**Product**
A tabletop companion robot for children: a friendly figure with a 7-inch touchscreen and a 5 W loudspeaker that teaches, talks, sings karaoke and dances.

**Who and why**
- Families with children from three years up, who want learning and play in one thing a child can carry about.
- We sell it under our own brand and have it made under contract, 50,000 a year.
- Price decides the sale: lower middle of the market.

**Use**
- Stands on a table or hard floor, indoors, 5 to 35 °C, among crumbs and hair.
- Runs Android apps over Wi-Fi, with camera and microphone.
- 7 hours of ordinary use per charge, mostly standing.
- Moves and turns with the music, at 0.25 m/s at most.
- Notices a table's edge before it drives over it.
- Stops at one press of a key, and never drives while charging.

**Limits**
- 250 mm wide, 160 mm deep, 330 mm high.
- 1.25 kg.

**Loads**
- Carried in one hand: the grip bears 40 N upward.
- Arms that a child can pose and that stay put; each bears 30 N pulled straight out from the body.
- Taps of 1 N anywhere on the screen must not tip it. It stands on a 10° slope, facing any way.
- A child will push it along and turn whatever moves it. Nothing may break.

**Must fit**
- Charging by USB Type-C, 5 V, 2 A.
- USB-A, microSD and two 3.5 mm jacks for wired microphones.

**Standards**
- EN 71-1 with its drop test, and EN 62115; the battery is reached only with a tool.

**Maker**
A contract maker of toys and small electronics, with a toolroom, plastics and rubber moulding, board assembly, printing and welding, and suppliers for sheet metal, castings, turned and headed parts, wire, extrusions, packaging and standard components.

The designer's answer:

The screen sets the layout. A 7-inch module is 165 x 100 mm, and with a clamping frame and shell it needs about 185 mm of width. In the belly, with an arm of 24 mm and its joint on each side, the figure comes to about 245 mm, nearly the whole width limit, and the face still has to go somewhere else. So the screen becomes the face. The head is 214 mm wide, 220 over the ears, and the torso shrinks to 117 mm. The price is a high centre of mass, which I estimate at 136 mm. The face leans back 18°, towards a child who looks down at it.

**Standing on a table with a heavy head**

Walking legs would have to shift this mass from foot to foot, with several motors. Two driven wheels hidden in the feet, steered by their difference in speed, do the dancing with two. They stand 159 mm apart, 17 mm in front of the seam between the front and rear shells. That is 18 mm in front of the centre of mass. Small rollers stand 36 mm before and 70 mm behind the axles. The tyres carry (70 - 18)/70, or three quarters, of the 11 N weight; the rear rollers carry the rest. The front rollers hang 0.3 mm clear. If all six touched, an uneven table could unload a tyre.

Tipping backwards, the weight has a lever of 52 mm about the rear rollers. At the top edge of the screen, 262 mm up, that gives 11 x 52/262 = 2.2 N before the tyres lift. The slope limit is atan(52/136), about 21°.

**Slow enough, and proof against a child's hand**

A size 130 brushed motor turns at 13,000 rpm. On a 35 mm tyre, 0.25 m/s is 136 rpm, so I need a ratio of at least 96. Three stages of 12 to 40 teeth give 37 and 0.64 m/s, which is too fast. Four give 123, 105 rpm and 0.19 m/s unloaded.

At 0.7 mN m and an assumed 60% efficiency the wheel gets 0.0007 x 123 x 0.6 = 0.052 N m, or 3 N at the tread. Turning on the spot drags the rear rollers sideways: 2.8 N x 0.3 friction x 70 mm, shared over the 159 mm track, asks about 0.37 N of each wheel. The axle runs in greased bores. The one in the lid, beside the overhung wheel, sees about 5.5 N from the wheel and 4 N from the teeth; even summed, 9.5 N on 4.2 x 2.6 mm is 0.9 MPa.

The same gears would suffer when a child shoves the robot. So the wheel is loose on its axle, and a 14 N spring presses it on a dog with six ridges sloped at 45°, at 7.8 mm radius. With friction of 0.2 it starts to slip at 14 x 0.0078 x 1.5 = 0.16 N m, and passes over the ridges at 0.18, with the spring squeezed to 15.7 N. The first is over twice the drive's peak of 0.067; the second puts about 18 N on the last tooth, roughly 33 MPa in acetal, which yields at about 65. The motor cannot slip this clutch itself, so its driver limits it to 0.56 A when it jams.

The gears are moulded acetal, module 0.5. Three equal compound gears share two shafts, and one gearbox serves both feet, turned over in the right one. A closed case keeps most hair off the teeth. The axle is headed from 2.8 mm wire: the blows reduce both journals to 2.5 mm and upset a collar that hubs are pressed against. Turning 100,000 a year would waste time and steel.

**What crosses the neck**

With the computer in the torso, the display's 30-way cable, touch, camera and loudspeaker would all cross the neck. With the main board flat in the bottom of the head, only 15 plain leads cross for power, drive, chest key and microphone, and the sockets open at the back of the head. A bought core module carries processor, memory and radio, which spares us that layout.

The neck doesn't turn; the wheels already turn the face, so a third drive would add little. It is a hollow PC-ABS spigot of 38 x 26 mm, oblong so that it takes twist. Its upper flange rests on ribs in the head, and its lower one sits under the torso's deck. When the robot is lifted, the load passes by contact, and the four screws only keep the joint together. The upper flange is the weakest place: at the full 40 N, pulled centrally, 20 N x 14 mm on a strip of 26 x 2.2 mm is 13 MPa, even without its ribs; PC-ABS yields at about 50.

The child's grip is a pocket in the back of the head, about 86 mm wide. A folding handle would add a hinge and a finger trap.

The pack is two 5 Ah cells of size 21700 in parallel, in the back of the torso: 3.7 V x 10 Ah = 37 Wh. The core module stops at 3.5 V with perhaps a quarter unused, which leaves 27.8 Wh, and 27.8/2.6 W = 10.7 h standing. Two 18650 cells are smaller and cheaper, but hold 18.5 Wh and would last only 18.5 x 0.75/2.6 = 5.3 h. Dancing adds about 3 W, and continuous dancing empties the pack in 27.8/5.6 = 5 h.

**Shells that open front and back**

At 50,000 a year, moulds pay for themselves. Head, body and arms part in one upright plane, so that handle, port recess and grille draw straight. Torso and both foot domes are one moulding per side, which saves two joints. Shells are 2.2 mm ABS, most ribs 1.3 mm so that they don't sink the skin, with 0.6 to 0.75° of draft. The webs beside the shells' screws are 2.4 mm, and may show as sink marks; if they do on the first mouldings, these webs must be thinned too. Turquoise parts are moulded in colour instead of painted. Glass and display are clamped with a die-cut foam frame in front of each, and six screws hold them, the black face plate and the carrier on the shell.

Each arm turns on an 11.3 mm hollow peg caught in a bore that is split between the body halves. A 9 x 1.5 mm O-ring, squeezed by a fifth, gives the friction. The arm's own weight asks only about 0.002 N m. At 30 N the groove's ring section, 42 mm², sees 0.7 MPa and the flange bears at 0.5 MPa, where ABS takes about 40.

**Watching the edge, and stopping**

A time-of-flight sensor in the chin looks down and forward and meets the table about 67 mm ahead of the front rollers. That leaves 0.35 s at 0.19 m/s, and 0.3 s when a full pack drives the motors faster. The motors' enable line comes from a timer that the computer must keep retriggering. The chest key clears it at once, and so does a charging cable within 0.1 s.

**Putting it together**

The head is closed first, with five screws from behind. The body's front then lies face down. Key, boards, head and arms go in from above, the battery's plug last, and the rear closes on four screws. The feet's leads plug into sockets on the soles, which are screwed on from below. Changing the battery means undoing soles, body and battery cover, 14 screws. That satisfies "only with a tool", but it is slow service.

**Check against the brief**

- Size: met, 220 x 140 x 297 mm of the 250 x 160 x 330 allowed. Mass: not shown yet. About 1.15 kg is an estimate, close under the limit of 1.25; all pieces, with leads and the boards' small parts, must be added up and the first robot weighed.
- Screen, loudspeaker, apps, camera, microphone and sockets: met with bought units. The loudspeaker is rated 5 W, but at the pack's voltage its amplifier gives it only about 2 W. Whether that is loud enough is still to be asked of the buyer; 5 W would need a boosted supply, which the model lacks.
- Running time: met on paper. With one hour of dancing, seven hours take 7 x 2.6 + 3 = 21.2 Wh, and a new pack gives 27.8 Wh; worn to four fifths, it still gives 22.2 Wh. What is really left unused at 3.5 V, the running time in mixed play and the cells' ageing are to be tested.
- Speed: met, 0.19 m/s at 3.7 V and about 0.22 with a full pack at 4.2 V.
- Taps of 1 N: met, 2.2 N at the worst place, a margin that covers the error of my estimated centre of mass. A firm push will still tip it, with its big face on short feet, and children push. That stays open until falls on its back are tested; if anything breaks, that part must be strengthened, as longer feet would only make falls rarer.
- 10° slope: it tips only at about 21°, if the estimated centre of mass holds. Whether the resting drives keep it from rolling down is to be tested, as there is no brake.
- Table edge: ahead, to be tested, since one central beam may miss a corner approached askew. Backwards and sideways: missed, nothing looks there. Dance steps must stay short, and without encoders they are only timed. Before release each foot needs infrared sensors at its front and rear outer corners that stop the motors, set in the shell above the sole so that they look down and out past the rollers. How far ahead they must look has to be worked out and tried at table edges, and they cost leads and windows that crumbs can cover. The model doesn't have these sensors yet.
- Stop and charging lock: in the circuit, to be tested.
- Grip at 40 N: the neck holds a central pull on paper; the real pull, about 22 mm behind the neck's middle, the pocket's thin shell, the head's ribs and the torso's deck are to be tested.
- Arms: peg and flange hold the straight 30 N pull on paper; the whole arm, a sideways wrench at the hand and the holding friction are to be tested.
- Forced wheels: the clutch slips before the teeth fail on paper; to be tested.
- Crumbs, hair and 5 to 35 °C: to be tested. The case has no shaft seals, and the soles clear the table by only 3 mm.
- EN 71-1 with drops, EN 62115: to be tested.
- Price: not costed. Parts, moulds and assembly must be priced before release.

design.py (build123d, millimetres) builds the pieces and their assembly, and ends with product, the parts list, where each made piece names the folder of its shop programs. Its other words: bodies: what moves as one, the first standing still; joins: how the copies of a body hold; joints: a tree, each at 0 in the pose drawn; holds_by: the pair that keeps a setting, or hand, or load; stops: copies that meet at the end of a range; couples: gears, screws, belts and cables; followers: pushed along until they touch; rolls: how it runs on the floor; cables: drawn only; order: each copy with the way it comes from, and how far; show: about six seconds of the product at work; along: threaded on before the wire is fixed; yearly: how many are made in a year; spec: the ratings, loads, sizes and flows of such a product; drives: what moves each axis. Part 1 of 3:

FILE: design.py
"""Children's companion robot: a 7-inch tablet and a loudspeaker in a moulded figure that dances on wheels hidden in its feet."""

import math
from functools import cache

from build123d import *

# x runs to the robot's left, y to its back. Head, body and arms part at y = 0; "side" is FRONT or REAR.
WIDTH, DEPTH, HEIGHT = 220, 140, 297
FRONT, REAR = -1, 1

# Mouldings and their screws
WALL = 2.2
RIB = 1.3
DRAFT, CORE_DRAFT = 0.75, 0.6
PLAY = 0.15  # between mouldings
LIP = 1.7  # the front shells' lips and bosses reach so far past the seam
PAST = 4  # skins run so far past the seam before they are trimmed
BOSS, PILOT, CLEAR, WELL = 5.4, 2.05, 2.9, 5.5  # for 2.6 mm thread-forming screws
SMALL_BOSS, SMALL_PILOT, SMALL_CLEAR, SMALL_WELL = 4.2, 1.6, 2.3, 4.3  # for 2 mm ones
TUBE, WELL_LIP = 1.4, 0.3  # wall round a screw's well, and the radius that blunts its mouth where the skin is steep
CORNER, ROOT = WALL / 2, 0.6  # inside radii: between walls, and at the roots of ribs and bosses
VESTIGE = 0.6  # room left for a gate's stub

# Head
HEAD_Z, HEAD_BOTTOM, HEAD_HALF, HEAD_BACK = 209, 128, 107, 75
HEAD_FULL, CROWN_FULL, BACK_FULL = 2.6, 2.3, 2.1  # 2 is an ellipse, more is squarer: at the seam, at the grille, from the side
FACE_Y, FACE_Z, FACE_TILT = -42, 220.5, 18
RIM_HALF, RIM_HIGH, RIM_FULL, RIM_ROUND = 101, 76.5, 2.75, 2.5
HEAD_SCREWS = [(s * x, z) for x, z in ((87, 262), (84, 157)) for s in (1, -1)]
EAR_Z, EAR_TOP, EAR_FOOT, EAR_FOOT_X = 211, 22.5, (31, 37), 97
EAR_RING, EAR_CAP, EAR_SLEEVE, EAR_T = 42, 35, 37.6, 1.7
EAR_GATE = 2, 0.9  # wide and deep, at the back of the ring's rim
HANDLE_Z, HANDLE_HALF, HANDLE_HIGH, HANDLE_Y, HANDLE_DEEP, HANDLE_ROUND = 275, 45, 14, 66, 53, 2.5
HANDLE_SCREW_Z, HANDLE_JOINT_Y, HANDLE_SEAT_Y = 283.5, 9, 13
GRILLE_D, GRILLE_DRAFT, DIMPLE_D, DIMPLE_DEEP = 83, 4, 2.4, 0.4
GRILLE = [(0, 1, 3.2, 0), (5, 6, 3.2, 0), (9.8, 12, 3.1, 0), (14.5, 18, 3, 0), (19, 24, 2.8, 0), (23, 32, 2.5, 0), (27, 40, 2.3, 0), (30.3, 40, 2.1, 0.5), (33.5, 40, 2.1, 0)]  # radius, holes, diameter, stagger
DIMPLES = [(36.6, 40, 0.5), (39.4, 40, 0)]
PORT_Z, PORT_WIDE, PORT_HIGH, PORT_Y, PORT_WALL = 150.5, 82, 16, 38, 1.4
PORT_SLOPE_Z, PORT_NOTCH = 154.2, 19  # the top of the recess slopes at 45 degrees, but for a notch at the card slot
LAMP_X, REAR_KEY_X, RESET_X, JACK_X, USB_C_X = 34, 23, 15.5, (-14.5, -24), -34
CHIN_AT, CHIN_D, CHIN_WALL = 0.84, 10, 1.2  # the chin window lies at this part of the way from seam to rim

# Face, in its own plane: u across, v up, w outward
FACE = Plane((0, FACE_Y, FACE_Z), x_dir=(1, 0, 0), z_dir=(0, -math.cos(math.radians(FACE_TILT)), math.sin(math.radians(FACE_TILT))))
PLATE_HALF, PLATE_HIGH, PLATE_FULL, PLATE_T = 96.5, 72.3, 2.8, 1.8
PLATE_GATE = 7, 1.1  # wide and deep, at the back of its top edge
SCREEN, BEVEL, BEVEL_DEEP, BEZEL_DEEP = (155, 87), 5.5, 2.7, 3.4
CAMERA_V, CAMERA_CONE, CAMERA_EYE = 57.5, 9.4, 5
PANEL, DISPLAY_T, GLASS, GLASS_T = (165, 100), 3.5, (163, 98), 1.1  # 7-inch module and its touch glass
FOAM_T, FOAM_SET, FOAM_WEB = 1.5, 1, 3.5  # free and squeezed
GLASS_W = -BEZEL_DEEP - FOAM_SET
DISPLAY_W = GLASS_W - GLASS_T - FOAM_SET
CARRIER_W, CARRIER_T = DISPLAY_W - DISPLAY_T, 1.8
FACE_BOSSES = [(s * u, v) for u, v in ((45, 58), (89.5, 0), (45, -58)) for s in (1, -1)]
CAMERA = 8.5  # module's side

# Speaker behind the grille
BAFFLE_Y, BAFFLE_D, BAFFLE_T, BAFFLE_SCREW_R = 57, 74, 2, 41.5
SPEAKER_W, SPEAKER_CUT, SPEAKER_PITCH, SPEAKER_HOLE, SPEAKER_FLANGE = 52, 48, 42, 3.4, 0.8
SPEAKER_BASKET, SPEAKER_MAGNET, SPEAKER_MAGNET_T, SPEAKER_POLE, SPEAKER_PLATE = 18, 40, 8, 20, 3

# Neck and main board
NECK, NECK_ROUND, NECK_TAPER, NECK_WALL, NECK_FLANGE = (38, 26), 3, 3, 2, (64, 36, 8)
NECK_CORNER, DECK_BEVEL = NECK_WALL / 2, 0.7  # the deck's opening is bevelled to clear that radius
DECK_Z, TRAY_Z, TRAY, SEAT_X = 125.6, 139, (80, 50), 33
NECK_SCREW_X, NECK_SCREW_Z, NECK_TAB = 26, {"head": 135.3, "body": 119.5}, 4.5  # the tabs reach so far past their screws
MAIN_Z, BOARD_T, MAIN_WIDE, MAIN_FRONT = 152.4, 1.2, 88, -34
MAIN_EDGE, SOCKET_Y, USB_A_Y, CARD_Y = PORT_Y - PORT_WALL - 0.3, PORT_Y - 2, PORT_Y - PORT_WALL - 0.1, 35.7
CARD_HOLDER, CARD_OFFSET = (13.85, 1.7, 15.95), 0.4  # the ejector lies beside the card
CORE, CORE_T, CORE_AT = 40.5, 2.8, (0, -3)  # the computer, a bought module
MAIN_SCREWS = [(s * 36, y) for y in (-20, 16) for s in (1, -1)]
JACK_Z, USB_A_Z, USB_C_Z, CARD_Z = MAIN_Z - 2.5, MAIN_Z - 3.7, MAIN_Z - 1.65, MAIN_Z + BOARD_T + CARD_HOLDER[1] / 2
REAR_KEY, REAR_FLANGE, REAR_STEM = (9, 6), 1, 0.4

# Torso and feet
TORSO_Z, TORSO_HALF, TORSO_DEEP, TORSO_UP, TORSO_DOWN, BELLY_FULL = 74, 58.5, 52, 81, 53, 2.8
BIB_STEP, VEST_Z = 1.8, 119.5  # bib and neck lie so much under the vest
VEST_EDGE = [(0, VEST_Z), (-9, 116), (-21, 104), (-33, 85), (-40.5, 68), (-46, 54), (-53, 36)]  # y, z of the vest's edge in front
COLLAR_T, COLLAR_EDGE = 1.6, [(0, 114), (6, 114.6), (14, 116.5), (28, 120.4), (43, 125), (56, 129)]  # x, z
COLLAR_PEG_X, COLLAR_PEG_Z = 14, 121
COLLAR_GATE, COLLAR_GATE_D = (40.6, 127.4), 0.9  # x and z on its end face
MIC_Z, MIC_Y, BOOT_D, BOOT_L = 120.5, -35.5, 6.6, 3.6
KEY_Z, KEY_RING, KEY_CAP, KEY_FULL = 84, 22.4, 16.8, 3.4
KEY_MARK, KEY_MARK_LINE, KEY_MARK_DEEP = 6.6, 0.8, 0.25
KEY_WINGS, KEY_OVER = (25.6, 6), 0.2  # their feet land so far past the switch's travel
FOOT_X, FOOT_Z, FOOT_HALF, FOOT_HIGH, FOOT_LONG, FOOT_FULL = 56.5, 7, 46.6, 45.5, 65, 2.15
HIP_BLEND = 2
BODY_SCREWS = [(s * x, z) for x, z in ((44, 111), (40.3, 49)) for s in (1, -1)]
KEY_SEAT_Y, KEY_FLANGE, BOARD_Y, BOARD_SCREW_X, DRIVER_Z = -44, 1.2, -36.2, 16.5, 54
KEY_BOARD, DRIVER_BOARD = (40, 28), (40, 26)
FORK_X, FORK_Y, FORK_Z, FORK_SLOT, FORK_DEEP = 22.5, -20.5, 46, 1.1, 3.6  # for the leads to the feet
CELL_D, PACK_LONG, PACK_BACK, PACK_Z, COVER_T, COVER_SCREW = 21.8, 74, 29, 77, 1.6, 28  # two 21700 cells in a sleeve; the cover just clears the lower body screws' wells
PAD, PAD_T, PAD_SET, COVER_VENT_X = (26, 16, 2), 3, 2, 23  # foam on the battery, free and squeezed

# Arms, about the shoulder
SHOULDER_X, SHOULDER_Z, SHOULDER_TILT = 55.4, 100, 14
SWING = {"front": 140, "rear": -139}  # until the hand meets the head
ARM_X, ARM_Z, ARM_SPLAY, ARM_LONG, ARM_WIDE, ARM_THICK = 12.6, -9, 28, 30, 20.6, 12  # centre, and half sizes
PATCH_OUT, PATCH_UP, PATCH_TILT, PATCH, PATCH_PEG, PATCH_PEG_AT = 6.9, 10.2, 12.8, (18.2, 14.8), 3, (-6, 6)
ARM_SCREW = (19.8, -25)
PEG_D, PEG_BORE, PEG_SEAT, PEG_FLANGE, PEG_FLANGE_T = 11.3, 5.6, 4.2, 14.4, 2
ORING_BORE, ORING_CORD, ORING_GROOVE = 9, 1.5, 9.2  # squeezed by a fifth

# Soles and drives, about the foot's middle with x outward
SOLE_BOTTOM, SOLE_TOP, SOLE_T = 3, 10, 2
SOLE_EDGE = [(SOLE_BOTTOM, 3.6), (3.6, 2.2), (5, 1), (7.5, 0.3), (SOLE_TOP, 0.1)]  # height, and how far inside the dome's outline
SOLE_FLOOR = SOLE_BOTTOM + SOLE_T
SOLE_SCREWS, SOLE_POST_Z = [(s * 24, t * 40) for s in (1, -1) for t in (1, -1)], 17
ROLLER_D, ROLLER_W, ROLLER_X, ROLLER_Y, ROLLER_PIN, ROLLER_PIN_L = 12, 7, -4, 53, 2, 12
# The axles lie 18 before the centre of mass: the robot stands on its tyres (three quarters of its weight) and its rear rollers, which also take a push on the screen
WHEEL_Y, ROLLER_CLEAR, PIN_PLAY = -17, 0.3, 0.05  # the front rollers stand clear, and only keep it from falling on its face
CAP_Z, CAP_SCREW, CAP_T = 13.2, 10.4, 2.4
TYRE_D, TYRE_STRETCH, WHEEL_D, WHEEL_W, AXLE_D = 35, 0.015, 30, 8, 2.5
MODULE, PINION_TEETH, WHEEL_TEETH, SHIFT, BACKLASH = 0.5, 12, 40, 0.3, 0.14
GEAR_PITCH = MODULE * (PINION_TEETH + WHEEL_TEETH) / 2 - 0.1  # under load the gears move apart by the play of their bores
STAGE = WHEEL_TEETH / PINION_TEETH  # four of them
GEAR_FACE, GEAR_STEP, GEAR_WEB, GEAR_RIM, END_PLAY = 3.7, 4.4, 1.8, 15.4, 0.2
CASE_X, CASE_T, CASE_HALF, CASE_END, CASE_ROUND, CASE_CORNER = -3.2, 1.6, 12.3, 35.5, 6, 0.7
CASE_ROOM = 4 * GEAR_STEP + 2 * END_PLAY
CASE_SCREWS, LUG_T, LUG_REACH = [(-14, 0), (31.5, 8.3)], 2.4, 5
LUG_Z = (TYRE_D - LUG_T) / 2  # level with the axle, so that one gearbox serves both feet
CASE_LUG, LID_LUGS = (-7, -CASE_T - LUG_REACH), [(27, CASE_ROOM + CASE_T + LUG_REACH), (-22.5, CASE_ROOM - LUG_REACH)]
FOOT_SOCKET, FOOT_SOCKET_Z, PIGTAIL_Z, PIGTAIL_X = (-27, -14), 11, 7.4, -37
WHEEL_AT = CASE_ROOM + CASE_T + 2.4
HUB_D, DOG_FROM, DOG_D, DOG_T, WEB_FROM, WEB_TO = 6, -1.1, 19, 1.6, 3.1, 5.3
RIDGES, RIDGE_R, RIDGE_LONG, RIDGE_WIDE, RIDGE_HIGH = 6, 7.8, 3, 2, 0.7
SPRING_WIRE, SPRING_D, SPRING_COILS, SPRING_FREE, SPRING_FITTED = 0.8, 9, 3, 12.7, 7
RETAINER_FROM, RETAINER_D, RETAINER_TO = WHEEL_W + 1.2, 10.5, WEB_TO + SPRING_FITTED + 1.5
AXLE_SEAT, AXLE_COLLAR, GEAR_PIN_L, HUB_FLOOR = 2.8, 4.2, 22, 1.2  # pinion and retainer are pressed on until their floors meet the shafts' ends
OUTPUT_AT = END_PLAY + 3 * GEAR_STEP
AXLE_STEPS = -CASE_T, OUTPUT_AT, OUTPUT_AT + GEAR_STEP, WHEEL_AT + DOG_FROM, WHEEL_AT + WEB_FROM - 0.2, WHEEL_AT + RETAINER_TO  # journal, seat, collar, seat, journal
RUN = 0.2  # play of moulded bores on steel
PRESS = 0.08  # interference of hubs on knurled steel
MOTOR_D, MOTOR_FLATS, MOTOR_LONG, MOTOR_BOSS, MOTOR_SHAFT, MOTOR_SHAFT_L = 20.1, 15.1, 25, 6.1, 2, 9
MOTOR_RPM, MOTOR_TORQUE, MOTOR_PEAK, GEARS_GIVE = 13000, 0.0007, 0.0009, 0.6  # N m at best efficiency, and at the driver's limit of 0.56 A

# Switches and plugs
SWITCH_H, SWITCH_TRAVEL, KEY_GAP = 5, 0.25, 0.3  # each key stands clear of its switch
SIDE_SWITCH, SIDE_STEM, SIDE_TRAVEL, REAR_GAP = (4.5, 3.3, 2.55), (2, 1.2, 0.85), 0.2, 0.4
SIDE_SWITCH_Y, SIDE_SWITCH_Z = PORT_Y - PORT_WALL - REAR_FLANGE - REAR_STEM - REAR_GAP, MAIN_Z - SIDE_SWITCH[1] / 2  # its button's tip
PLUG_PITCH, PLUG_H = 2, 8  # JST PH, mated
PLUG_BODY = 1.9, 4.5, 6  # a socket's length over its pitches, its width and its height
MAIN_SOCKETS = {"power": (5, 39.5, 6.6), "drive": (7, 39.5, -8.5), "chest": (3, -39.5, 5), "sensor": (4, -39.5, -9), "speaker": (2, -26, 21)}  # ways, x, y
DRIVER_SOCKETS = {"drive": (7, 0, -8), "left motor": (2, 13, 8), "right motor": (2, -13, 8)}
KEY_SOCKETS = {"battery": (5, 9, -6), "power": (5, 9, 6), "chest": (3, -9, -6), "microphone": (2, -10, 6)}
FLEX_SOCKETS, FLEX_Y, FLEX_W, ANTENNA_SOCKET = {"display": 3, "touch": -28, "camera": 28}, MAIN_FRONT + 1.5, CARRIER_W - CARRIER_T - 4.5, (25.5, -18)
ANTENNA, ANTENNA_AT = (38, 12, 0.3), (62, 232)  # x and z on the rear shell's wall, 20 and more from any metal


# ---------------------------------------------------------------- features that all mouldings share

def slope(angle):
    return math.tan(math.radians(angle))


def toward(side, x=0, y=0, z=0):
    """A place whose z points along the shell's pull, from the seam to the wall on that side."""
    return Plane((x, y, z), x_dir=(1, 0, 0), z_dir=(0, side, 0)).location


def oval(half, up, down, full, count=36):
    """A closed curve between an ellipse (full = 2) and a rectangle, starting at the bottom."""
    points = []
    for k in range(count):
        s, c = math.sin(math.tau * k / count), -math.cos(math.tau * k / count)
        r = (abs(s) ** full + abs(c) ** full) ** (-1 / full)
        points.append((half * s * r, (up if c > 0 else down) * c * r))
    return Wire([Edge.make_spline(points, periodic=True, parameters=list(range(count + 1)))])


def dome(half, up, down, deep, full, side_full, tip_full=None, lean=0.0):
    """An oval that closes over deep along z. It starts a little under z = 0, and its tip is a flat of about a millimetre."""
    first, last, sections = -math.asin(min(PAST / deep, 0.3)), math.acos(0.7 / half), []
    for k in range(15):
        a = first + (last - first) * k / 14
        r = (abs(math.sin(a)) ** side_full + math.cos(a) ** side_full) ** (-1 / side_full)
        rise, size = r * math.sin(a), r * math.cos(a) * (1 - lean * r * math.sin(a))
        sections.append(Pos(0, 0, deep * rise) * oval(half * size, up * size, down * size, full + ((tip_full or full) - full) * rise ** 2))
    return Solid.make_loft(sections)


def facing(side, solid, x=0, y=0, z=0):
    """Stands a dome up, with its tip to that side."""
    return Pos(x, y, z) * Rot(0, 0, 90 + 90 * side) * Rot(90, 0, 0) * solid


class Oval(BaseSketchObject):
    def __init__(self, half, up, down, full, mode=Mode.ADD):
        super().__init__(Face(oval(half, up, down, full)), mode=mode)


class Boss(BasePartObject):
    """Round, d across at z = 0, growing by the draft over its length (shrinking, if the draft is negative)."""

    def __init__(self, d, length, draft=DRAFT, mode=Mode.ADD):
        super().__init__(Solid.make_cone(d / 2, d / 2 + length * slope(draft), length), mode=mode)


class Pin(BasePartObject):
    """Round and straight, from z = 0."""

    def __init__(self, d, length, mode=Mode.ADD):
        super().__init__(Solid.make_cylinder(d / 2, length), mode=mode)


class Pilot(BasePartObject):
    """A cored hole for a thread-forming screw, from z = 0, with a lead-in and draft."""

    def __init__(self, d, deep):
        r = d / 2
        outline = Wire.make_polygon([(0, 0, 0), (r + 0.3, 0, 0), (r, 0, 0.3), (r - deep * slope(CORE_DRAFT), 0, deep), (0, 0, deep)])
        super().__init__(Solid.revolve(Face(outline), 360, Axis.Z), mode=Mode.SUBTRACT)


class Block(BasePartObject):
    """A rib, pad or pocket, wide x high at z = 0 with corners of that radius, growing by the draft over its length."""

    def __init__(self, wide, high, length, radius=0.0, draft=DRAFT, mode=Mode.ADD):
        ends = []
        for z, more in ((0, 0), (length, length * slope(draft))):
            end = Wire.make_rect(wide + 2 * more, high + 2 * more, Plane.XY.offset(z))
            ends.append(end.fillet_2d(radius + more, end.vertices()) if radius else end)
        super().__init__(Solid.make_loft(ends, ruled=True), mode=mode)


class Squircle(BasePartObject):
    """The chest key's rounded square, size across at z = 0, shrinking by the draft."""

    def __init__(self, size, length, draft=DRAFT, mode=Mode.ADD):
        ends = [(z, size / 2 - z * slope(draft)) for z in (0, length)]
        super().__init__(Solid.make_loft([Pos(0, 0, z) * oval(r, r, r, KEY_FULL, 16) for z, r in ends], ruled=True), mode=mode)


def under(z=0, x=0, y=0):
    """A place whose z points down."""
    return Pos(x, y, z) * Rot(180, 0, 0)


def half_space(side, y=0):
    """All that lies beyond y on that side."""
    return Solid.make_box(600, 300, 600, Plane((-300, y - 300 * (side < 0), -150)))


def level(shapes, z):
    """Those that lie flat at that height."""
    return ShapeList(s for s in shapes if all(abs(v.Z - z) < 0.01 for v in s.vertices()))


def roots(part, z):
    """The edges round all that stands on the floor at that height."""
    return level(part.faces(), z).sort_by(SortBy.AREA)[-1].inner_wires().edges()


def webs(side, screws, centre_z, start):
    """Ribs that tie the screw bosses to the wall beside them."""
    with BuildPart() as part:
        for x, z in screws:
            with Locations(toward(side, x, start, z) * Rot(0, 0, -side * math.degrees(math.atan2(z - centre_z, x))) * Pos(6, 0)):
                Block(12, 2.4, 45, draft=CORE_DRAFT)
    return part.part


# ---------------------------------------------------------------- the skin; each body lies "inset" under the outside

def brow(t, inset=0.0):
    """The front shell's section at t, from the seam (0) to the face's rim (1): its plane leans back as it goes."""
    tilt, ease = math.radians(FACE_TILT * t), 0.3 * t + 0.7 * t * abs(t)
    rise = RIM_HIGH * math.cos(math.radians(FACE_TILT))
    up, down = ((seam + (rise - seam) * ease) / math.cos(tilt) for seam in (HEIGHT - HEAD_Z, HEAD_Z - HEAD_BOTTOM))
    plane = Plane((0, FACE_Y * t, HEAD_Z + (FACE_Z - HEAD_Z) * ease), x_dir=(1, 0, 0), z_dir=(0, -math.cos(tilt), math.sin(tilt)))
    return plane * Rot(0, 0, 180) * oval(HEAD_HALF + (RIM_HALF - HEAD_HALF) * ease - inset, down - inset, up - inset * (1 + 0.1 * t), HEAD_FULL + (RIM_FULL - HEAD_FULL) * ease)


@cache
def skull(side, inset=0.0):
    """The head's egg on that side of the seam."""
    if side == FRONT:
        return Solid.make_loft([brow(t, inset) for t in (-0.2, 0, 0.2, 0.4, 0.6, 0.8, 1)])
    return facing(REAR, dome(HEAD_HALF - inset, HEIGHT - HEAD_Z - inset, HEAD_Z - HEAD_BOTTOM - inset, HEAD_BACK - inset, HEAD_FULL, BACK_FULL, CROWN_FULL), z=HEAD_Z)


def ear_plane(hand, x=WIDTH / 2):
    return Plane((hand * x, 0, EAR_Z), x_dir=(0, 0, 1), z_dir=(hand, 0, 0))


def ear_cone(hand, inset):
    """The cone that rises from the head to an ear; inside, it ends at the floor that the ear clasps."""
    sections = []
    for x in (EAR_FOOT_X - 6, WIDTH / 2 - (EAR_T + inset) * (inset > 0)):
        t = (WIDTH / 2 - x) / (WIDTH / 2 - EAR_FOOT_X)
        long, high = (EAR_TOP + (r - EAR_TOP) * t - 1.35 * inset for r in EAR_FOOT)
        sections.append(ear_plane(hand, x) * Rot(0, 0, 90) * oval(long, high, high, 2))
    return Solid.make_loft(sections, ruled=True)


def handle_pocket(inset):
    return facing(FRONT, dome(HANDLE_HALF + inset, HANDLE_HIGH + inset, HANDLE_HIGH + inset, HANDLE_DEEP + inset, 2.5, 3, lean=0.1), y=HANDLE_Y, z=HANDLE_Z)


def port_recess(inset):
    floor = PORT_Y - inset * PORT_WALL / WALL
    with BuildPart() as recess:
        with Locations(toward(REAR, 0, floor, PORT_Z)):
            Block(PORT_WIDE + 2 * inset, PORT_HIGH + 2 * inset, 30, PORT_HIGH / 2 - 1.5 + inset, draft=2)
        with Locations(*[Pos(s * (PORT_NOTCH / 2 + inset + 20), floor, PORT_SLOPE_Z + 0.6 * inset) * Rot(45, 0, 0) for s in (1, -1)]):
            Block(40, 40, 10, draft=3, mode=Mode.SUBTRACT)
    return recess.part


def new_edges_of(part, *bodies):
    """The edges along which the first body meets the others."""
    def on(body, edge):
        return body.shells()[0].distance_to(edge @ 0.37) < 0.02
    return [e for e in part.edges() if on(bodies[0], e) and any(on(b, e) for b in bodies[1:])]


@cache
def head_skin(side, inset=0.0):
    with BuildPart() as skin:
        add(skull(side, inset))
        if side == FRONT and inset:
            split(bisect_by=FACE.offset(-PLATE_T - inset), keep=Keep.BOTTOM)
        elif side == FRONT:
            fillet(skin.faces().filter_by(GeomType.PLANE).sort_by(Axis.Y)[0].edges(), RIM_ROUND)
        else:
            for hollow, radius in ((handle_pocket(inset), HANDLE_ROUND), (port_recess(inset), 0.8)):
                add(hollow, mode=Mode.SUBTRACT)
                if not inset:
                    fillet(new_edges_of(skin.part, skull(side), hollow), radius)
        add([ear_cone(hand, inset) for hand in (1, -1)])
    return skin.part


def head_outline(inset):
    """The head's outline at the seam, left out at the ears and the neck: what lies outside the room is the lip."""
    with BuildSketch(Plane.XZ) as outline:
        with Locations((0, HEAD_Z)):
            Oval(HEAD_HALF - inset, HEIGHT - HEAD_Z - inset, HEAD_Z - HEAD_BOTTOM - inset, HEAD_FULL)
        with Locations((HEAD_HALF, EAR_Z), (-HEAD_HALF, EAR_Z)):
            Rectangle(30, 2 * (EAR_FOOT[1] - 4 + inset), mode=Mode.SUBTRACT)
        with Locations((0, HEAD_BOTTOM)):
            Rectangle(2 * (SEAT_X + 3 + inset), 30, mode=Mode.SUBTRACT)
    return outline.sketch


def egg_rows(inset):
    """Height and share of the full size, from a small flat under the belly to above the neck."""
    rows = []
    for angle in range(-84, 61, 9):
        s, c, full = math.sin(math.radians(angle)), math.cos(math.radians(angle)), BELLY_FULL if angle < 0 else 2
        r = (abs(s) ** full + c ** full) ** (-1 / full)
        rows.append((TORSO_Z + ((TORSO_DOWN if angle < 0 else TORSO_UP) - inset) * s * r, c * r))
    return rows


@cache
def egg(side, inset):
    """The torso's egg, flattened from front to back."""
    half, deep = TORSO_HALF - inset, TORSO_DEEP - inset
    return Solid.make_loft([Pos(0, 0, z) * Rot(0, 0, 90 - 90 * side) * oval(half * size, deep * size, deep * size, 2, 16) for z, size in egg_rows(inset)])


def above_vest(side, inset):
    """Where bib and neck lie under the vest: above a level edge behind, before a sweeping one in front."""
    edge = [Vector(-side * 8, VEST_Z + 0.3), Vector(side * 70, VEST_Z - 2)] if side == REAR else [Vector(8, VEST_Z + 1.5), *map(Vector, VEST_EDGE)]
    ways = [(edge[min(k + 1, len(edge) - 1)] - edge[max(k - 1, 0)]).normalized() for k in range(len(edge))]
    edge = [p + Vector(w.Y, -w.X) * side * inset for p, w in zip(edge, ways)]
    with BuildPart() as zone:
        with BuildSketch(Plane.YZ):
            with BuildLine():
                Spline(*edge)
                Polyline(edge[-1], (side * 80, edge[-1].Y), (side * 80, 160), (edge[0].X, 160), edge[0])
            make_face()
        extrude(amount=80, both=True)
    return zone.part


def above_collar_edge(inset):
    edge = [(x, z - inset) for x, z in [*((-x, z) for x, z in COLLAR_EDGE[:0:-1]), *COLLAR_EDGE]]
    with BuildPart() as zone:
        with BuildSketch(Plane.XZ.offset(-10)):
            with BuildLine():
                Spline(*edge)
                Polyline(edge[-1], (edge[-1][0], 160), (edge[0][0], 160), edge[0])
            make_face()
        extrude(amount=70, dir=(0, -1, -slope(DRAFT)))
    return zone.part


@cache
def foot_dome(side, hand, inset):
    return facing(side, dome(FOOT_HALF - inset, FOOT_HIGH - inset, FOOT_HIGH - inset, FOOT_LONG - inset, FOOT_FULL, FOOT_FULL), hand * FOOT_X, 0, FOOT_Z)


@cache
def body_skin(side, inset=0.0):
    """Torso and both feet, which are open underneath."""
    with BuildPart() as skin:
        add(egg(side, inset))
        feet = [foot_dome(side, hand, inset) for hand in (1, -1)]
        add(feet)
        split(bisect_by=Plane.XY.offset(SOLE_TOP - inset / 2), keep=Keep.TOP)
        add(half_space(side, -side * (1 + inset)), mode=Mode.INTERSECT)
        if not inset:
            fillet(new_edges_of(skin.part, egg(side, inset), *feet), HIP_BLEND)
        add(above_vest(side, inset) - egg(side, inset + BIB_STEP), mode=Mode.SUBTRACT)
        if side == FRONT:
            add(above_collar_edge(inset) - egg(side, inset + BIB_STEP + COLLAR_T), mode=Mode.SUBTRACT)
    return skin.part


def body_outline(inset):
    """The body's outline at the seam, between soles and shoulders."""
    with BuildSketch(Plane.XZ) as outline:
        with BuildLine():
            edge = [((TORSO_HALF - inset) * size, z) for z, size in egg_rows(inset)]
            Spline(*[(-x, z) for x, z in edge[::-1]], *edge)
            Line(edge[-1], (-edge[-1][0], edge[-1][1]))
        make_face()
        with Locations((FOOT_X, FOOT_Z), (-FOOT_X, FOOT_Z)):
            Oval(FOOT_HALF - inset, FOOT_HIGH - inset, FOOT_HIGH - inset, FOOT_FULL)
        with Locations((0, SOLE_TOP + 3 + inset)):
            Rectangle(WIDTH, SHOULDER_Z - SOLE_TOP - 14 - 2 * inset, align=(Align.CENTER, Align.MIN), mode=Mode.INTERSECT)
    return outline.sketch


# The left arm, about its shoulder
ARM = Pos(ARM_X, 0, ARM_Z) * Rot(0, -ARM_SPLAY, 0)  # z along the arm, x out of its back
PIVOT = Rot(0, 90 - SHOULDER_TILT, 0)  # z outward along the shoulder's axis, x down
PATCH_SEAT = ARM * Pos(PATCH_OUT, 0, PATCH_UP) * Rot(0, 90 - PATCH_TILT, 0)  # z out of the patch, x down the arm


def arm_egg(side, inset):
    return ARM * facing(side, dome(ARM_THICK - inset, ARM_LONG - inset, ARM_LONG - inset, ARM_WIDE - inset, 2, 2))


def flat_cut(side, inset):
    """What is taken off the arm above z = -inset, falling away from the seam by the draft."""
    return Pos(0, 0, -inset) * Rot(-side * DRAFT, 0, 0) * Solid.make_box(100, 100, 30, Plane((-50, -50, 0)))


@cache
def arm_skin(side, inset=0.0):
    with BuildPart() as skin:
        add(arm_egg(side, inset))
        add(PATCH_SEAT * flat_cut(side, inset), mode=Mode.SUBTRACT)
        add(PIVOT * Rot(0, 180, 0) * flat_cut(side, inset), mode=Mode.SUBTRACT)
    return skin.part


# ---------------------------------------------------------------- head

def chin_plane():
    """On the underside of the front shell, z outward."""
    before, here, after = (brow(CHIN_AT + step) @ 0.5 for step in (-0.02, 0, 0.02))
    return Plane(here, x_dir=(1, 0, 0), z_dir=Vector(1, 0, 0).cross(after - before))


def chin_opening():
    """The window's hole, and the shallow seat of its flange, which draws with the core."""
    with BuildPart() as opening:
        with Locations(chin_plane().location * under(-CHIN_WALL)):
            Boss(CHIN_D + 2.8, 1.6, 66)
            with Locations(under()):
                Pin(CHIN_D + 0.1, CHIN_WALL + 1)
        split(bisect_by=FACE.offset(-PLATE_T - WALL - 0.1), keep=Keep.BOTTOM)
    return opening.part


def neck_section(more=0.0):
    """Square enough to key head and body; its ends taper from the seam, for the moulds."""
    half, deep = NECK[0] / 2 + more, NECK[1] / 2 + more
    corner = half - deep * slope(NECK_TAPER)
    with BuildSketch() as section:
        Polygon((half, 0), (corner, deep), (-corner, deep), (-half, 0), (-corner, -deep), (corner, -deep), align=None)
        fillet([v for v in section.vertices() if abs(v.Y) > 1], NECK_ROUND + more)
    return section.sketch


def neck_opening(more=PLAY):
    with BuildPart() as opening:
        extrude(Pos(0, 0, DECK_Z - 3) * neck_section(more), amount=TRAY_Z - DECK_Z + 2)
    return opening.part


def neck_seat(side):
    """Ribs on the head's floor that carry the neck's tray."""
    with BuildPart() as ribs:
        with Locations(*[toward(side, s * SEAT_X, 0, TRAY_Z - 7) for s in (1, -1)]):
            Block(RIB, 14, 50)
    return ribs.part


NECK_BOSSES = {shell: [toward(side, s * NECK_SCREW_X, 0, NECK_SCREW_Z[shell]) for s in (1, -1)] for shell, side in (("head", REAR), ("body", FRONT))}


def ear_seats():
    with BuildPart() as seats:
        for hand in (1, -1):
            with Locations(ear_plane(hand, WIDTH / 2 - EAR_T)):
                Pin(EAR_RING + 2 * PLAY, 5)
                Pin(EAR_RING + 2 * VESTIGE, EAR_GATE[1] + 0.15)  # a groove for the stub of the ring's gate
            with Locations(ear_plane(hand, WIDTH / 2 - EAR_T - WALL - 1)):
                Pin(EAR_SLEEVE + 2 * PLAY, 5)
    return seats.part


def plate_blank(more, top):
    """The face plate's oval, bevelled behind, and most at the bottom, so that its leaning seat draws from the mould."""
    sizes = (PLATE_HALF, 9), (PLATE_HIGH, DRAFT), (PLATE_HIGH, FACE_TILT + 3)
    return Solid.make_loft([Pos(0, 0, w) * oval(*[size + more + w * slope(bevel) for size, bevel in sizes], PLATE_FULL) for w in (-PLATE_T, top)], ruled=True)


def plate_gate_room():
    """Behind the top edge of the plate's seat, the wall falls back along the pull and clears the stub of the plate's gate.."""
    with BuildPart() as room:
        with BuildSketch(Plane.YZ):
            Polygon((PLATE_HIGH - 1, -PLATE_T), (PLATE_HIGH + 0.1 + PLATE_T * slope(FACE_TILT - DRAFT), -PLATE_T), (PLATE_HIGH + 0.1, 0), (PLATE_HIGH - 1, 0), align=None)
        extrude(amount=PLATE_GATE[0] / 2 + 1, both=True)
    return room.part


@cache
def make_head_front():
    with BuildPart() as room:
        add(head_skin(FRONT, WALL))
        fillet(room.faces().filter_by(GeomType.PLANE).sort_by(Axis.Y)[0].edges(), CORNER)
        add(neck_seat(FRONT), mode=Mode.SUBTRACT)
        fillet(room.edges(Select.NEW), ROOT)
        with Locations(*[toward(FRONT, x, LIP, z) for x, z in HEAD_SCREWS]):
            Boss(BOSS, 60, CORE_DRAFT, mode=Mode.SUBTRACT)
        with Locations(toward(FRONT, 0, HANDLE_JOINT_Y, HANDLE_SCREW_Z)):
            Boss(BOSS, 35, CORE_DRAFT, mode=Mode.SUBTRACT)
        add(webs(FRONT, [*HEAD_SCREWS, (0, HANDLE_SCREW_Z)], HEAD_Z, 0), mode=Mode.SUBTRACT)
    with BuildPart() as shell:
        add(head_skin(FRONT) & half_space(FRONT))
        extrude(head_outline(WALL / 2 + 0.05), amount=-LIP)
        add(room.part, mode=Mode.SUBTRACT)
        with Locations(toward(FRONT, 0, HANDLE_JOINT_Y, HANDLE_SCREW_Z)):
            Boss(BOSS, HANDLE_JOINT_Y, CORE_DRAFT)
            Pilot(PILOT, 18)
        with Locations(*[toward(FRONT, x, LIP, z) for x, z in HEAD_SCREWS]):
            Pilot(PILOT, 16)
        add([FACE * plate_blank(PLAY, 1), FACE * plate_gate_room()], mode=Mode.SUBTRACT)
        with Locations(FACE.offset(-PLATE_T - WALL - 0.2)):  # openings under the face plate
            Block(SCREEN[0] + 2 * FOAM_WEB + 1, SCREEN[1] + 2 * FOAM_WEB + 1, WALL + 1, 5, draft=20, mode=Mode.SUBTRACT)
            with Locations(*FACE_BOSSES):
                Boss(BOSS + 0.4, WALL + 1, 20, mode=Mode.SUBTRACT)
            with Locations((0, CAMERA_V)):
                Boss(CAMERA_CONE + 0.2, WALL + 1, 20, mode=Mode.SUBTRACT)
        add([ear_seats(), neck_opening(), chin_opening()], mode=Mode.SUBTRACT)
    return shell.part


def head_wells(more=0.0):
    """The sunk seats of the five screws that close the head."""
    with BuildPart() as wells:
        with Locations(*[toward(REAR, x, LIP + WALL - more, z) for x, z in HEAD_SCREWS], toward(REAR, 0, HANDLE_SEAT_Y - more, HANDLE_SCREW_Z)):
            Boss(WELL + 2 * more, 45, CORE_DRAFT)
    return wells.part


def ring_of(radius, count, stagger):
    return [(radius * math.sin(math.tau * (k + stagger) / count), radius * math.cos(math.tau * (k + stagger) / count)) for k in range(count)]


BAFFLE_SCREWS = ring_of(BAFFLE_SCREW_R, 4, 0.5)


@cache
def head_rear_shell():
    with BuildPart() as ring:  # round the grille, for the baffle
        with Locations(toward(REAR, 0, BAFFLE_Y, HEAD_Z)):
            Boss(BAFFLE_D, 20)
            Boss(BAFFLE_D - 2 * RIB, 20, -DRAFT, mode=Mode.SUBTRACT)
    with BuildPart() as room:
        above, below = head_skin(REAR, WALL).split(Plane.XY.offset(PORT_Z), Keep.BOTH)
        add(above)
        fillet(new_edges_of(room.part, skull(REAR, WALL), port_recess(WALL)), CORNER)  # over the sockets' recess, where it is deep
        fillet(new_edges_of(room.part, skull(REAR, WALL), handle_pocket(WALL)), ROOT)
        add(below)
        add([ring.part, neck_seat(REAR)], mode=Mode.SUBTRACT)
        fillet(room.edges(Select.NEW), ROOT)
        with Locations(toward(REAR, 0, BAFFLE_Y, HEAD_Z)):
            with Locations(*BAFFLE_SCREWS):
                Boss(BOSS, 20, mode=Mode.SUBTRACT)
            with PolarLocations(BAFFLE_SCREW_R - 2.6, 4, 45):
                Block(5, RIB, 20, mode=Mode.SUBTRACT)
        with Locations(*[toward(REAR, x, LIP, z) for x, z in HEAD_SCREWS], toward(REAR, 0, HANDLE_JOINT_Y, HANDLE_SCREW_Z)):
            Boss(WELL + 2 * TUBE, 36, CORE_DRAFT, mode=Mode.SUBTRACT)
        with Locations(*NECK_BOSSES["head"]):
            Boss(BOSS, 36, CORE_DRAFT, mode=Mode.SUBTRACT)
            with Locations((0, BOSS)):
                Block(RIB, 2 * BOSS, 30, mode=Mode.SUBTRACT)  # ties the boss to the floor
        add(webs(REAR, HEAD_SCREWS, HEAD_Z, LIP + 0.5), mode=Mode.SUBTRACT)
    with BuildPart() as shell:
        add(head_skin(REAR) & half_space(REAR))
        add(head_wells(), mode=Mode.SUBTRACT)
        fillet([edge for edge in shell.edges(Select.NEW) if abs((edge @ 0.5).X) > HANDLE_HALF], WELL_LIP)
        add(room.part, mode=Mode.SUBTRACT)
        extrude(head_outline(WALL / 2 - 0.1), amount=-LIP - PLAY, mode=Mode.SUBTRACT)
        add([ear_seats(), neck_opening()], mode=Mode.SUBTRACT)
        with Locations(*[toward(REAR, x, 0, z) for x, z in [*HEAD_SCREWS, (0, HANDLE_SCREW_Z)]]):
            Pin(CLEAR, HANDLE_SEAT_Y + 1, mode=Mode.SUBTRACT)
        with Locations(*[toward(REAR, x, BAFFLE_Y, HEAD_Z + z) for x, z in BAFFLE_SCREWS]):
            Pilot(PILOT, 8.5)
        with Locations(*NECK_BOSSES["head"]):
            Pilot(PILOT, 15)
        with BuildSketch(Plane.XZ.offset(-PORT_Y - 1)):
            with Locations((LAMP_X, JACK_Z)):
                Circle(1.75)  # 3 mm lamp
            with Locations((REAR_KEY_X, JACK_Z)):
                SlotOverall(REAR_KEY[0] + 2 * PLAY, REAR_KEY[1] + 2 * PLAY)
            with Locations((RESET_X, JACK_Z + 0.5)):
                Circle(0.7)
            with Locations((0, USB_A_Z)):
                RectangleRounded(13.6, 6.2, 0.4)  # USB-A socket
            with Locations((0, CARD_Z)):
                RectangleRounded(12, 1.6, 0.4)  # microSD card
            with Locations(*[(x, JACK_Z) for x in JACK_X]):
                Circle(2.7)  # 3.5 mm jack sockets
            with Locations((USB_C_X, USB_C_Z)):
                SlotOverall(9.4, 3.7)  # USB Type-C socket
        extrude(amount=PORT_WALL + 1.2, mode=Mode.SUBTRACT)
    return shell.part


def back_of_head(x, z):
    """The plane that touches the head's back, x and z from the grille's middle."""
    point, normal = max(skull(REAR).find_intersection_points(Axis((x, 0, HEAD_Z + z), (0, 1, 0))), key=lambda hit: hit[0].Y)
    return Plane(point, z_dir=normal)


def grille_waists():
    """Each hole is narrowest halfway through the wall: that point, and the diameter there."""
    return [(back_of_head(*place).origin - (0, WALL / 2, 0), d) for radius, count, d, stagger in GRILLE for place in ring_of(radius, count, stagger)]


@cache
def grille_hole(d):
    mouth = d / 2 + WALL * slope(GRILLE_DRAFT)
    return Solid.revolve(Face(Wire.make_polygon([(0, 0, -WALL), (mouth, 0, -WALL), (d / 2, 0, 0), (mouth, 0, WALL), (0, 0, WALL)])), 360, Axis.Z)


def grille_dimples():
    """The pattern runs out in blind holes inside a fine line."""
    with BuildPart() as line:
        with Locations(toward(REAR, 0, BAFFLE_Y, HEAD_Z)):
            Boss(GRILLE_D - 0.3, 20)
            Boss(GRILLE_D - 0.7, 20, -DRAFT, mode=Mode.SUBTRACT)
        add(skull(REAR, DIMPLE_DEEP), mode=Mode.SUBTRACT)
    floors = [back_of_head(*place).offset(-DIMPLE_DEEP) for ring in DIMPLES for place in ring_of(*ring)]
    return [line.part, *[(toward(REAR, *floor.origin) * Pos(0, 0, -2) * Solid.make_cone(DIMPLE_D / 2 - 0.3, DIMPLE_D / 2 + 0.3, 4)).split(floor) for floor in floors]]


def make_head_rear():
    with BuildPart() as shell:
        add(head_rear_shell())
        add([*[toward(REAR, *waist) * grille_hole(d) for waist, d in grille_waists()], *grille_dimples()], mode=Mode.SUBTRACT)
    return shell.part


@cache
def make_face_plate():
    with BuildPart() as plate:
        add(plate_blank(0, 0))
        with Locations((0, 0, -BEZEL_DEEP)):
            Block(SCREEN[0] + 2 * FOAM_WEB + 0.6, SCREEN[1] + 2 * FOAM_WEB + 0.6, 2, 5, draft=20)
        with Locations(*[(u, v, CARRIER_W) for u, v in FACE_BOSSES]):
            Boss(BOSS, -CARRIER_W - 1)
            Pilot(PILOT, -CARRIER_W - PLATE_T)
        with Locations((0, 0, -BEZEL_DEEP)):
            Block(*SCREEN, BEZEL_DEEP, 1.5, draft=0, mode=Mode.SUBTRACT)
        with Locations((0, 0, -BEVEL_DEEP)):
            Block(*SCREEN, BEVEL_DEEP, 1.5, draft=math.degrees(math.atan2(BEVEL, BEVEL_DEEP)), mode=Mode.SUBTRACT)
        with Locations((0, CAMERA_V)):
            CounterSinkHole(CAMERA_EYE / 2, CAMERA_CONE / 2, counter_sink_angle=130)
    return plate.part


FLEX_NOTCHES = [(FLEX_SOCKETS["display"], 22), (FLEX_SOCKETS["touch"], 9)]  # u and width, for the display's and the touch glass's flat cables


@cache
def make_display_carrier():
    """Ribbed tray that clamps glass and display behind the face."""
    wide, high, rim = PANEL[0] + 2 * (0.25 + RIB), PANEL[1] + 2 * (0.25 + RIB), -CARRIER_W - PLATE_T - WALL
    with BuildPart() as carrier:
        Block(wide, high, rim, 9, draft=-DRAFT)
        Block(PANEL[0] + 0.4, PANEL[1] + 0.4, rim, 1, mode=Mode.SUBTRACT)
        with GridLocations(wide, high, 2, 2):
            Block(36, 36, rim, mode=Mode.SUBTRACT)  # the corners stay open
        with Locations((0, CAMERA_V)):
            Block(CAMERA + 2 * RIB + 0.2, CAMERA + 2 * RIB + 0.2, 2.8, 1, draft=0)
            Block(CAMERA + 0.2, CAMERA + 0.2, 2.8, draft=0, mode=Mode.SUBTRACT)
        with Locations((0, high / 2 + 0.2)):
            Block(CAMERA, 2, 2.8, draft=0)
        with BuildSketch():
            RectangleRounded(wide, high, 9)
            for u, v in FACE_BOSSES:
                with Locations((u, v - math.copysign(4, v)) if v else (u - math.copysign(4, u), v)):
                    SlotOverall(16, 8, rotation=90 if v else 0)
            with Locations((0, CAMERA_V - 3)):
                RectangleRounded(CAMERA + 2 * RIB + 0.2, CAMERA + 2 * RIB + 6.2, 1)
            with Locations(*FACE_BOSSES):
                Circle(CLEAR / 2, mode=Mode.SUBTRACT)
        extrude(amount=-CARRIER_T)
        with Locations(under(-CARRIER_T)):
            with GridLocations(0, 44, 1, 3):
                Block(PANEL[0] - 15 + RIB, RIB, 3, draft=-DRAFT)
            with GridLocations((PANEL[0] - 15) / 3, 0, 4, 1):
                Block(RIB, 88, 3, draft=-DRAFT)
        for u, across in FLEX_NOTCHES:
            with Locations((u, -high / 2, -CARRIER_T)):
                Block(across, 6, rim + CARRIER_T, mode=Mode.SUBTRACT)
        with Locations((0, CAMERA_V + CAMERA / 2 + RIB)):
            Block(CAMERA - 1.5, 2 * RIB + 1, 2.8, draft=0, mode=Mode.SUBTRACT)  # the camera's flat cable is laid in here, and folds over the edge
    return carrier.part


@cache
def make_camera_window():
    with BuildPart() as window:
        Pin(CAMERA_EYE - 0.1, 1)
        with Locations(under()):
            Pin(CAMERA_CONE - 0.4, 1)  # flange
    return window.part


CHIN_SENSOR = 6, 6, 3


@cache
def make_chin_window():
    """Tinted for infrared; z = 0 is the shell's outside. The socket behind holds the sensor."""
    with BuildPart() as window:
        with Locations(under()):
            Pin(CHIN_D, CHIN_WALL)
        with Locations(under(-CHIN_WALL)):
            Pin(CHIN_D + 2.6, 1.2)
            Boss(CHIN_D + 1, 3, -DRAFT)
            Block(CHIN_SENSOR[0] + 0.2, CHIN_SENSOR[1] + 0.2, 3, 0.4, mode=Mode.SUBTRACT)
    return window.part


@cache
def make_ear_ring():
    """z = 0 is the ear's outer face."""
    with BuildPart() as ring:
        with Locations(under()):
            Pin(EAR_RING, EAR_T - 0.05)
            Boss(EAR_SLEEVE, EAR_T + WALL + 0.1, -DRAFT)
            Boss(EAR_CAP + 0.05, EAR_T + WALL + 0.1, mode=Mode.SUBTRACT)
        fillet(ring.edges().group_by(Axis.Z)[-1], 0.3)
    return ring.part


@cache
def make_ear_cap():
    deep = EAR_T + WALL + 0.1
    with BuildPart() as cap:
        with Locations(under()):
            Boss(EAR_CAP, deep)
        with Locations(under(-deep)):
            Pin(EAR_RING - 1, 1.5)  # flange behind the shell
        with Locations(under(-1.8)):
            Boss(EAR_CAP - 3.4, deep, mode=Mode.SUBTRACT)
        fillet(cap.edges().group_by(Axis.Z)[-1], 0.3)
    return cap.part

@cache
def make_rear_key():
    """z = 0 is the back of the port wall."""
    with BuildPart() as key:
        with BuildSketch():
            SlotOverall(*REAR_KEY)
        extrude(amount=PORT_WALL + 0.7)
        fillet(key.edges().group_by(Axis.Z)[-1], 0.4)
        with BuildSketch():
            SlotOverall(REAR_KEY[0] + 2, REAR_KEY[1] + 2)  # flange
        extrude(amount=-REAR_FLANGE)
        with Locations(under(-REAR_FLANGE)):
            Block(3, 4.2, REAR_STEM, 0.5, draft=-DRAFT)
        with Locations((-0.9, 0, PORT_WALL + 0.2)):
            Pin(1.2, 1, mode=Mode.SUBTRACT)  # a pit that the finger finds
    return key.part


GASKET = 54.4, SPEAKER_CUT + 0.2


@cache
def make_speaker_baffle():
    """Closes the ring behind the grille and carries the speaker."""
    with BuildPart() as baffle:
        with BuildSketch():
            Circle(BAFFLE_D / 2)
            with PolarLocations(BAFFLE_SCREW_R - 4, 4, 45):
                SlotOverall(16, 8)
            with Locations(*BAFFLE_SCREWS):
                Circle(CLEAR / 2, mode=Mode.SUBTRACT)
            Circle(GASKET[1] / 2, mode=Mode.SUBTRACT)
        extrude(amount=-BAFFLE_T)
        with GridLocations(SPEAKER_PITCH, SPEAKER_PITCH, 2, 2):
            Pin(4.8, FOAM_SET)  # the flange seats here, with its gasket squeezed
            with Locations(under(-BAFFLE_T)):
                Boss(BOSS, 5.5, -DRAFT)
            with Locations(under(FOAM_SET)):
                Pilot(PILOT, 9)
    return baffle.part


@cache
def make_speaker_gasket():
    with BuildPart() as gasket:
        Pin(GASKET[0], FOAM_T)
        Hole(GASKET[1] / 2)
    return gasket.part


FOAM_FRAME = (SCREEN[0] + 2 * FOAM_WEB, SCREEN[1] + 2 * FOAM_WEB, 1.5 + FOAM_WEB), (*SCREEN, 1.5)


@cache
def make_foam_frame():
    with BuildPart() as frame:
        with BuildSketch():
            RectangleRounded(*FOAM_FRAME[0])
            RectangleRounded(*FOAM_FRAME[1], mode=Mode.SUBTRACT)
        extrude(amount=FOAM_T)
    return frame.part


@cache
def make_neck():
    """Keyed spigot."""
    tray, top = TRAY_Z - DECK_Z, MAIN_Z - DECK_Z
    upper, lower = (NECK_SCREW_Z[shell] - DECK_Z for shell in ("head", "body"))
    with BuildPart() as web:  # under the tray, before the seam
        with BuildSketch(Plane.YZ) as section:
            with Locations((-WALL / 2, upper + 0.8)):
                Rectangle(WALL, 8)
            with Locations((-WALL / 2, tray + 0.1)):
                Rectangle(WALL + 4 * NECK_CORNER, 1.5, align=(Align.CENTER, Align.MIN))
            fillet(section.vertices().group_by(Axis.Y)[1].sort_by(Axis.X)[1:3], NECK_CORNER)
        extrude(amount=NECK_SCREW_X + NECK_TAB, both=True)
        with Locations(*[toward(FRONT, s * NECK_SCREW_X, 0, upper) for s in (1, -1)]):
            Pin(CLEAR, WALL, mode=Mode.SUBTRACT)
    with BuildPart() as groove:  # one half of it, between the flanges
        with Locations(toward(REAR, 0, 0, tray / 2)):
            Block(TRAY[0] + 10, tray + 0.1, TRAY[1])
        extrude(Pos(0, 0, -1) * neck_section(), amount=tray + 2, mode=Mode.SUBTRACT)
        fillet([edge for edge in groove.edges(Select.NEW) if abs((edge % 0.5).Z) < 0.5], NECK_CORNER)
    with BuildPart() as neck:
        with Locations((0, 0, -WALL)):
            Block(*NECK_FLANGE[:2], tray + 1.5 * WALL, NECK_FLANGE[2], draft=0)
        with Locations((0, 0, tray)):
            Block(*TRAY, WALL, 6, draft=0)
        add([groove.part, Rot(0, 0, 180) * groove.part], mode=Mode.SUBTRACT)
        add(web.part)
        with Locations(*[(s * NECK_SCREW_X, WALL / 2, lower - 3) for s in (1, -1)]):  # forks under the flange, behind the seam
            Block(2 * NECK_TAB, WALL - 0.05, 3 - lower - WALL / 2, draft=0.5)
        for x, y in MAIN_SCREWS:
            with Locations(Pos(x, y) * Rot(0, 0, math.degrees(math.atan2(y, x)))):
                with Locations((-math.hypot(x, y) / 3, 0, tray + WALL)):
                    Block(2 * math.hypot(x, y) / 3, RIB, 4, draft=-DRAFT)
                with Locations(under(top)):
                    Boss(SMALL_BOSS, top - tray - 1)
                    Pilot(SMALL_PILOT, top - tray - WALL)
        for z in (-WALL, tray + WALL):
            fillet(roots(neck.part, z), ROOT)
        with BuildSketch(Plane.XZ):
            with Locations((NECK_SCREW_X, lower - 3), (-NECK_SCREW_X, lower - 3)):
                SlotOverall(6 + CLEAR, CLEAR, rotation=90)
        extrude(amount=5, both=True, mode=Mode.SUBTRACT)
        with Locations((0, 0, -WALL)):
            Block(NECK[0] - 2 * NECK_WALL - 1.2, NECK[1] - 2 * NECK_WALL - 0.4, top, NECK_ROUND - 1, mode=Mode.SUBTRACT)
    return neck.part


KEY_NOTCH = REAR_KEY[0] + 4, 1.6
MAIN_OUTLINE = [(-MAIN_WIDE / 2, MAIN_FRONT), (MAIN_WIDE / 2, MAIN_FRONT), (MAIN_WIDE / 2, MAIN_EDGE),
                (REAR_KEY_X + KEY_NOTCH[0] / 2, MAIN_EDGE), (REAR_KEY_X + KEY_NOTCH[0] / 2 - KEY_NOTCH[1], MAIN_EDGE - KEY_NOTCH[1]),
                (REAR_KEY_X - KEY_NOTCH[0] / 2 + KEY_NOTCH[1], MAIN_EDGE - KEY_NOTCH[1]), (REAR_KEY_X - KEY_NOTCH[0] / 2, MAIN_EDGE), (-MAIN_WIDE / 2, MAIN_EDGE)]
SMALL_BOARD_SCREWS = [(s * BOARD_SCREW_X, 0) for s in (1, -1)]


def bare_board(corners, screws):
    with BuildPart() as board:
        with BuildSketch():
            Polygon(*corners, align=None)
            with Locations(*screws):
                Circle(1.1, mode=Mode.SUBTRACT)
        extrude(amount=BOARD_T)
    return board.part


def box_outline(wide, high):
    return [(-wide / 2, -high / 2), (wide / 2, -high / 2), (wide / 2, high / 2), (-wide / 2, high / 2)]


def make_main_board():
    return bare_board(MAIN_OUTLINE, MAIN_SCREWS)


def make_key_board():
    return bare_board(box_outline(*KEY_BOARD), SMALL_BOARD_SCREWS)


def make_motor_board():
    return bare_board(box_outline(*DRIVER_BOARD), SMALL_BOARD_SCREWS)


# ---------------------------------------------------------------- body

def shoulder(hand):
    """z runs outward along the shoulder's axis, x down; the origin lies on the torso's skin."""
    return Rot(0, 0, 90 - 90 * hand) * Pos(SHOULDER_X, 0, SHOULDER_Z) * PIVOT


def body_room(side):
    """The room in a body half, less what both halves carry: deck, shoulder bearings and the soles' bosses.."""
    with BuildPart() as room:
        add(body_skin(side, WALL))
        with Locations(toward(side, 0, 0, DECK_Z + WALL / 2)):
            Block(2 * TORSO_HALF, WALL, TORSO_DEEP, mode=Mode.SUBTRACT)
        if side == REAR:
            fillet(room.edges(Select.NEW), CORNER)
        for hand in (1, -1):
            with Locations(shoulder(hand) * toward(side * hand, 0, 0, 0)):
                Block(PEG_FLANGE + 1, 2 * PEG_SEAT, 25, mode=Mode.SUBTRACT)
        with Locations(*sole_bosses(side)):
            Boss(BOSS, 19, mode=Mode.SUBTRACT)
    return room.part


def sole_bosses(side):
    return [(hand * FOOT_X + x, y, SOLE_POST_Z) for hand in (1, -1) for x, y in SOLE_SCREWS if y * side > 0]


def body_openings():
    with BuildPart() as openings:
        add(neck_opening())
        loft([Pos(0, 0, DECK_Z + z) * neck_section(PLAY + DECK_BEVEL - z) for z in (-0.5, DECK_BEVEL + 0.5)], ruled=True)
        with Locations(*[shoulder(hand) * Pos(0, 0, -PEG_SEAT - 1) for hand in (1, -1)]):
            Pin(PEG_D + 2 * PLAY, PEG_SEAT + 3)
    return openings.part


KEY_SEAT = toward(FRONT, 0, KEY_SEAT_Y, KEY_Z)
BODY_BOSSES = [toward(FRONT, x, LIP, z) * Rot(0, 0, 180 * (x < 0)) for x, z in BODY_SCREWS]
BOARD_BOSSES = [toward(FRONT, x, BOARD_Y, z) for x, _ in SMALL_BOARD_SCREWS for z in (KEY_Z, DRIVER_Z)]
COLLAR_PEGS = [toward(FRONT, s * COLLAR_PEG_X, MIC_Y + 2, COLLAR_PEG_Z) for s in (1, -1)]


def wire_forks():
    """The leads to the feet are pressed into these, away from seam and screws.."""
    with BuildPart() as forks:
        with Locations(*[toward(FRONT, s * FORK_X, FORK_Y, FORK_Z) for s in (1, -1)]):
            Block(RIB, 5, 25, draft=CORE_DRAFT)
            with Locations(under(FORK_DEEP)):
                Block(2 * RIB, FORK_SLOT, FORK_DEEP, mode=Mode.SUBTRACT)
    return forks.part


@cache
def make_body_front():
    with BuildPart() as room:
        add(body_room(FRONT))
        with Locations(*BODY_BOSSES):
            Boss(BOSS, 40, CORE_DRAFT, mode=Mode.SUBTRACT)
        add(webs(FRONT, BODY_SCREWS[:2], TORSO_Z + 20, 0), mode=Mode.SUBTRACT)
        with Locations(*BOARD_BOSSES):
            Boss(SMALL_BOSS, 14, mode=Mode.SUBTRACT)
        for boss, way in zip(NECK_BOSSES["body"], (1, -1)):
            with Locations(boss):
                Boss(BOSS, 32, CORE_DRAFT, mode=Mode.SUBTRACT)
                with Locations((way * 10, 0, 0.5)):
                    Block(20, RIB, 32, draft=CORE_DRAFT, mode=Mode.SUBTRACT)
        add(wire_forks(), mode=Mode.SUBTRACT)
        with Locations(KEY_SEAT):
            Squircle(KEY_RING + 0.4 + 2 * RIB, 8, -DRAFT, mode=Mode.SUBTRACT)
        with Locations(toward(FRONT, 0, MIC_Y + BOOT_L, MIC_Z + 1)):
            Block(BOOT_D + 2 * RIB, BOOT_D + 2 * RIB + 2, 10, 3.5, mode=Mode.SUBTRACT)
    with BuildPart() as shell:
        add(body_skin(FRONT) & half_space(FRONT))
        extrude(body_outline(WALL / 2 + 0.05), amount=-LIP)
        add(room.part, mode=Mode.SUBTRACT)
        add([skull(FRONT, -PLAY), body_openings()], mode=Mode.SUBTRACT)
        with Locations(*BODY_BOSSES[:2]):
            Boss(BOSS, LIP, CORE_DRAFT)
        with Locations(*BODY_BOSSES, *NECK_BOSSES["body"], *sole_bosses(FRONT)):
            Pilot(PILOT, 15.5)
        with Locations(*BOARD_BOSSES):
            Pilot(SMALL_PILOT, 8.4)
        with Locations(KEY_SEAT):
            Squircle(KEY_RING + 0.4, 8, mode=Mode.SUBTRACT)
        with Locations(toward(REAR, 0, MIC_Y, MIC_Z)):
            Boss(BOOT_D - 0.2, BOOT_L + 0.5, mode=Mode.SUBTRACT)
        with Locations(toward(FRONT, 0, MIC_Y + 1, MIC_Z)):
            Pin(1.6, 8, mode=Mode.SUBTRACT)
        with Locations(*[place * Pos(0, 0, -2) for place in COLLAR_PEGS]):
            Pin(2.3, 10, mode=Mode.SUBTRACT)
    return shell.part


def body_wells(more=0.0):
    with BuildPart() as wells:
        with Locations(*[toward(REAR, x, LIP + WALL - more, z) for x, z in BODY_SCREWS]):
            Boss(WELL + 2 * more, 40, CORE_DRAFT)
    return wells.part


COVER_BOSSES = [toward(REAR, 0, PACK_BACK, PACK_Z + s * COVER_SCREW) for s in (1, -1)]
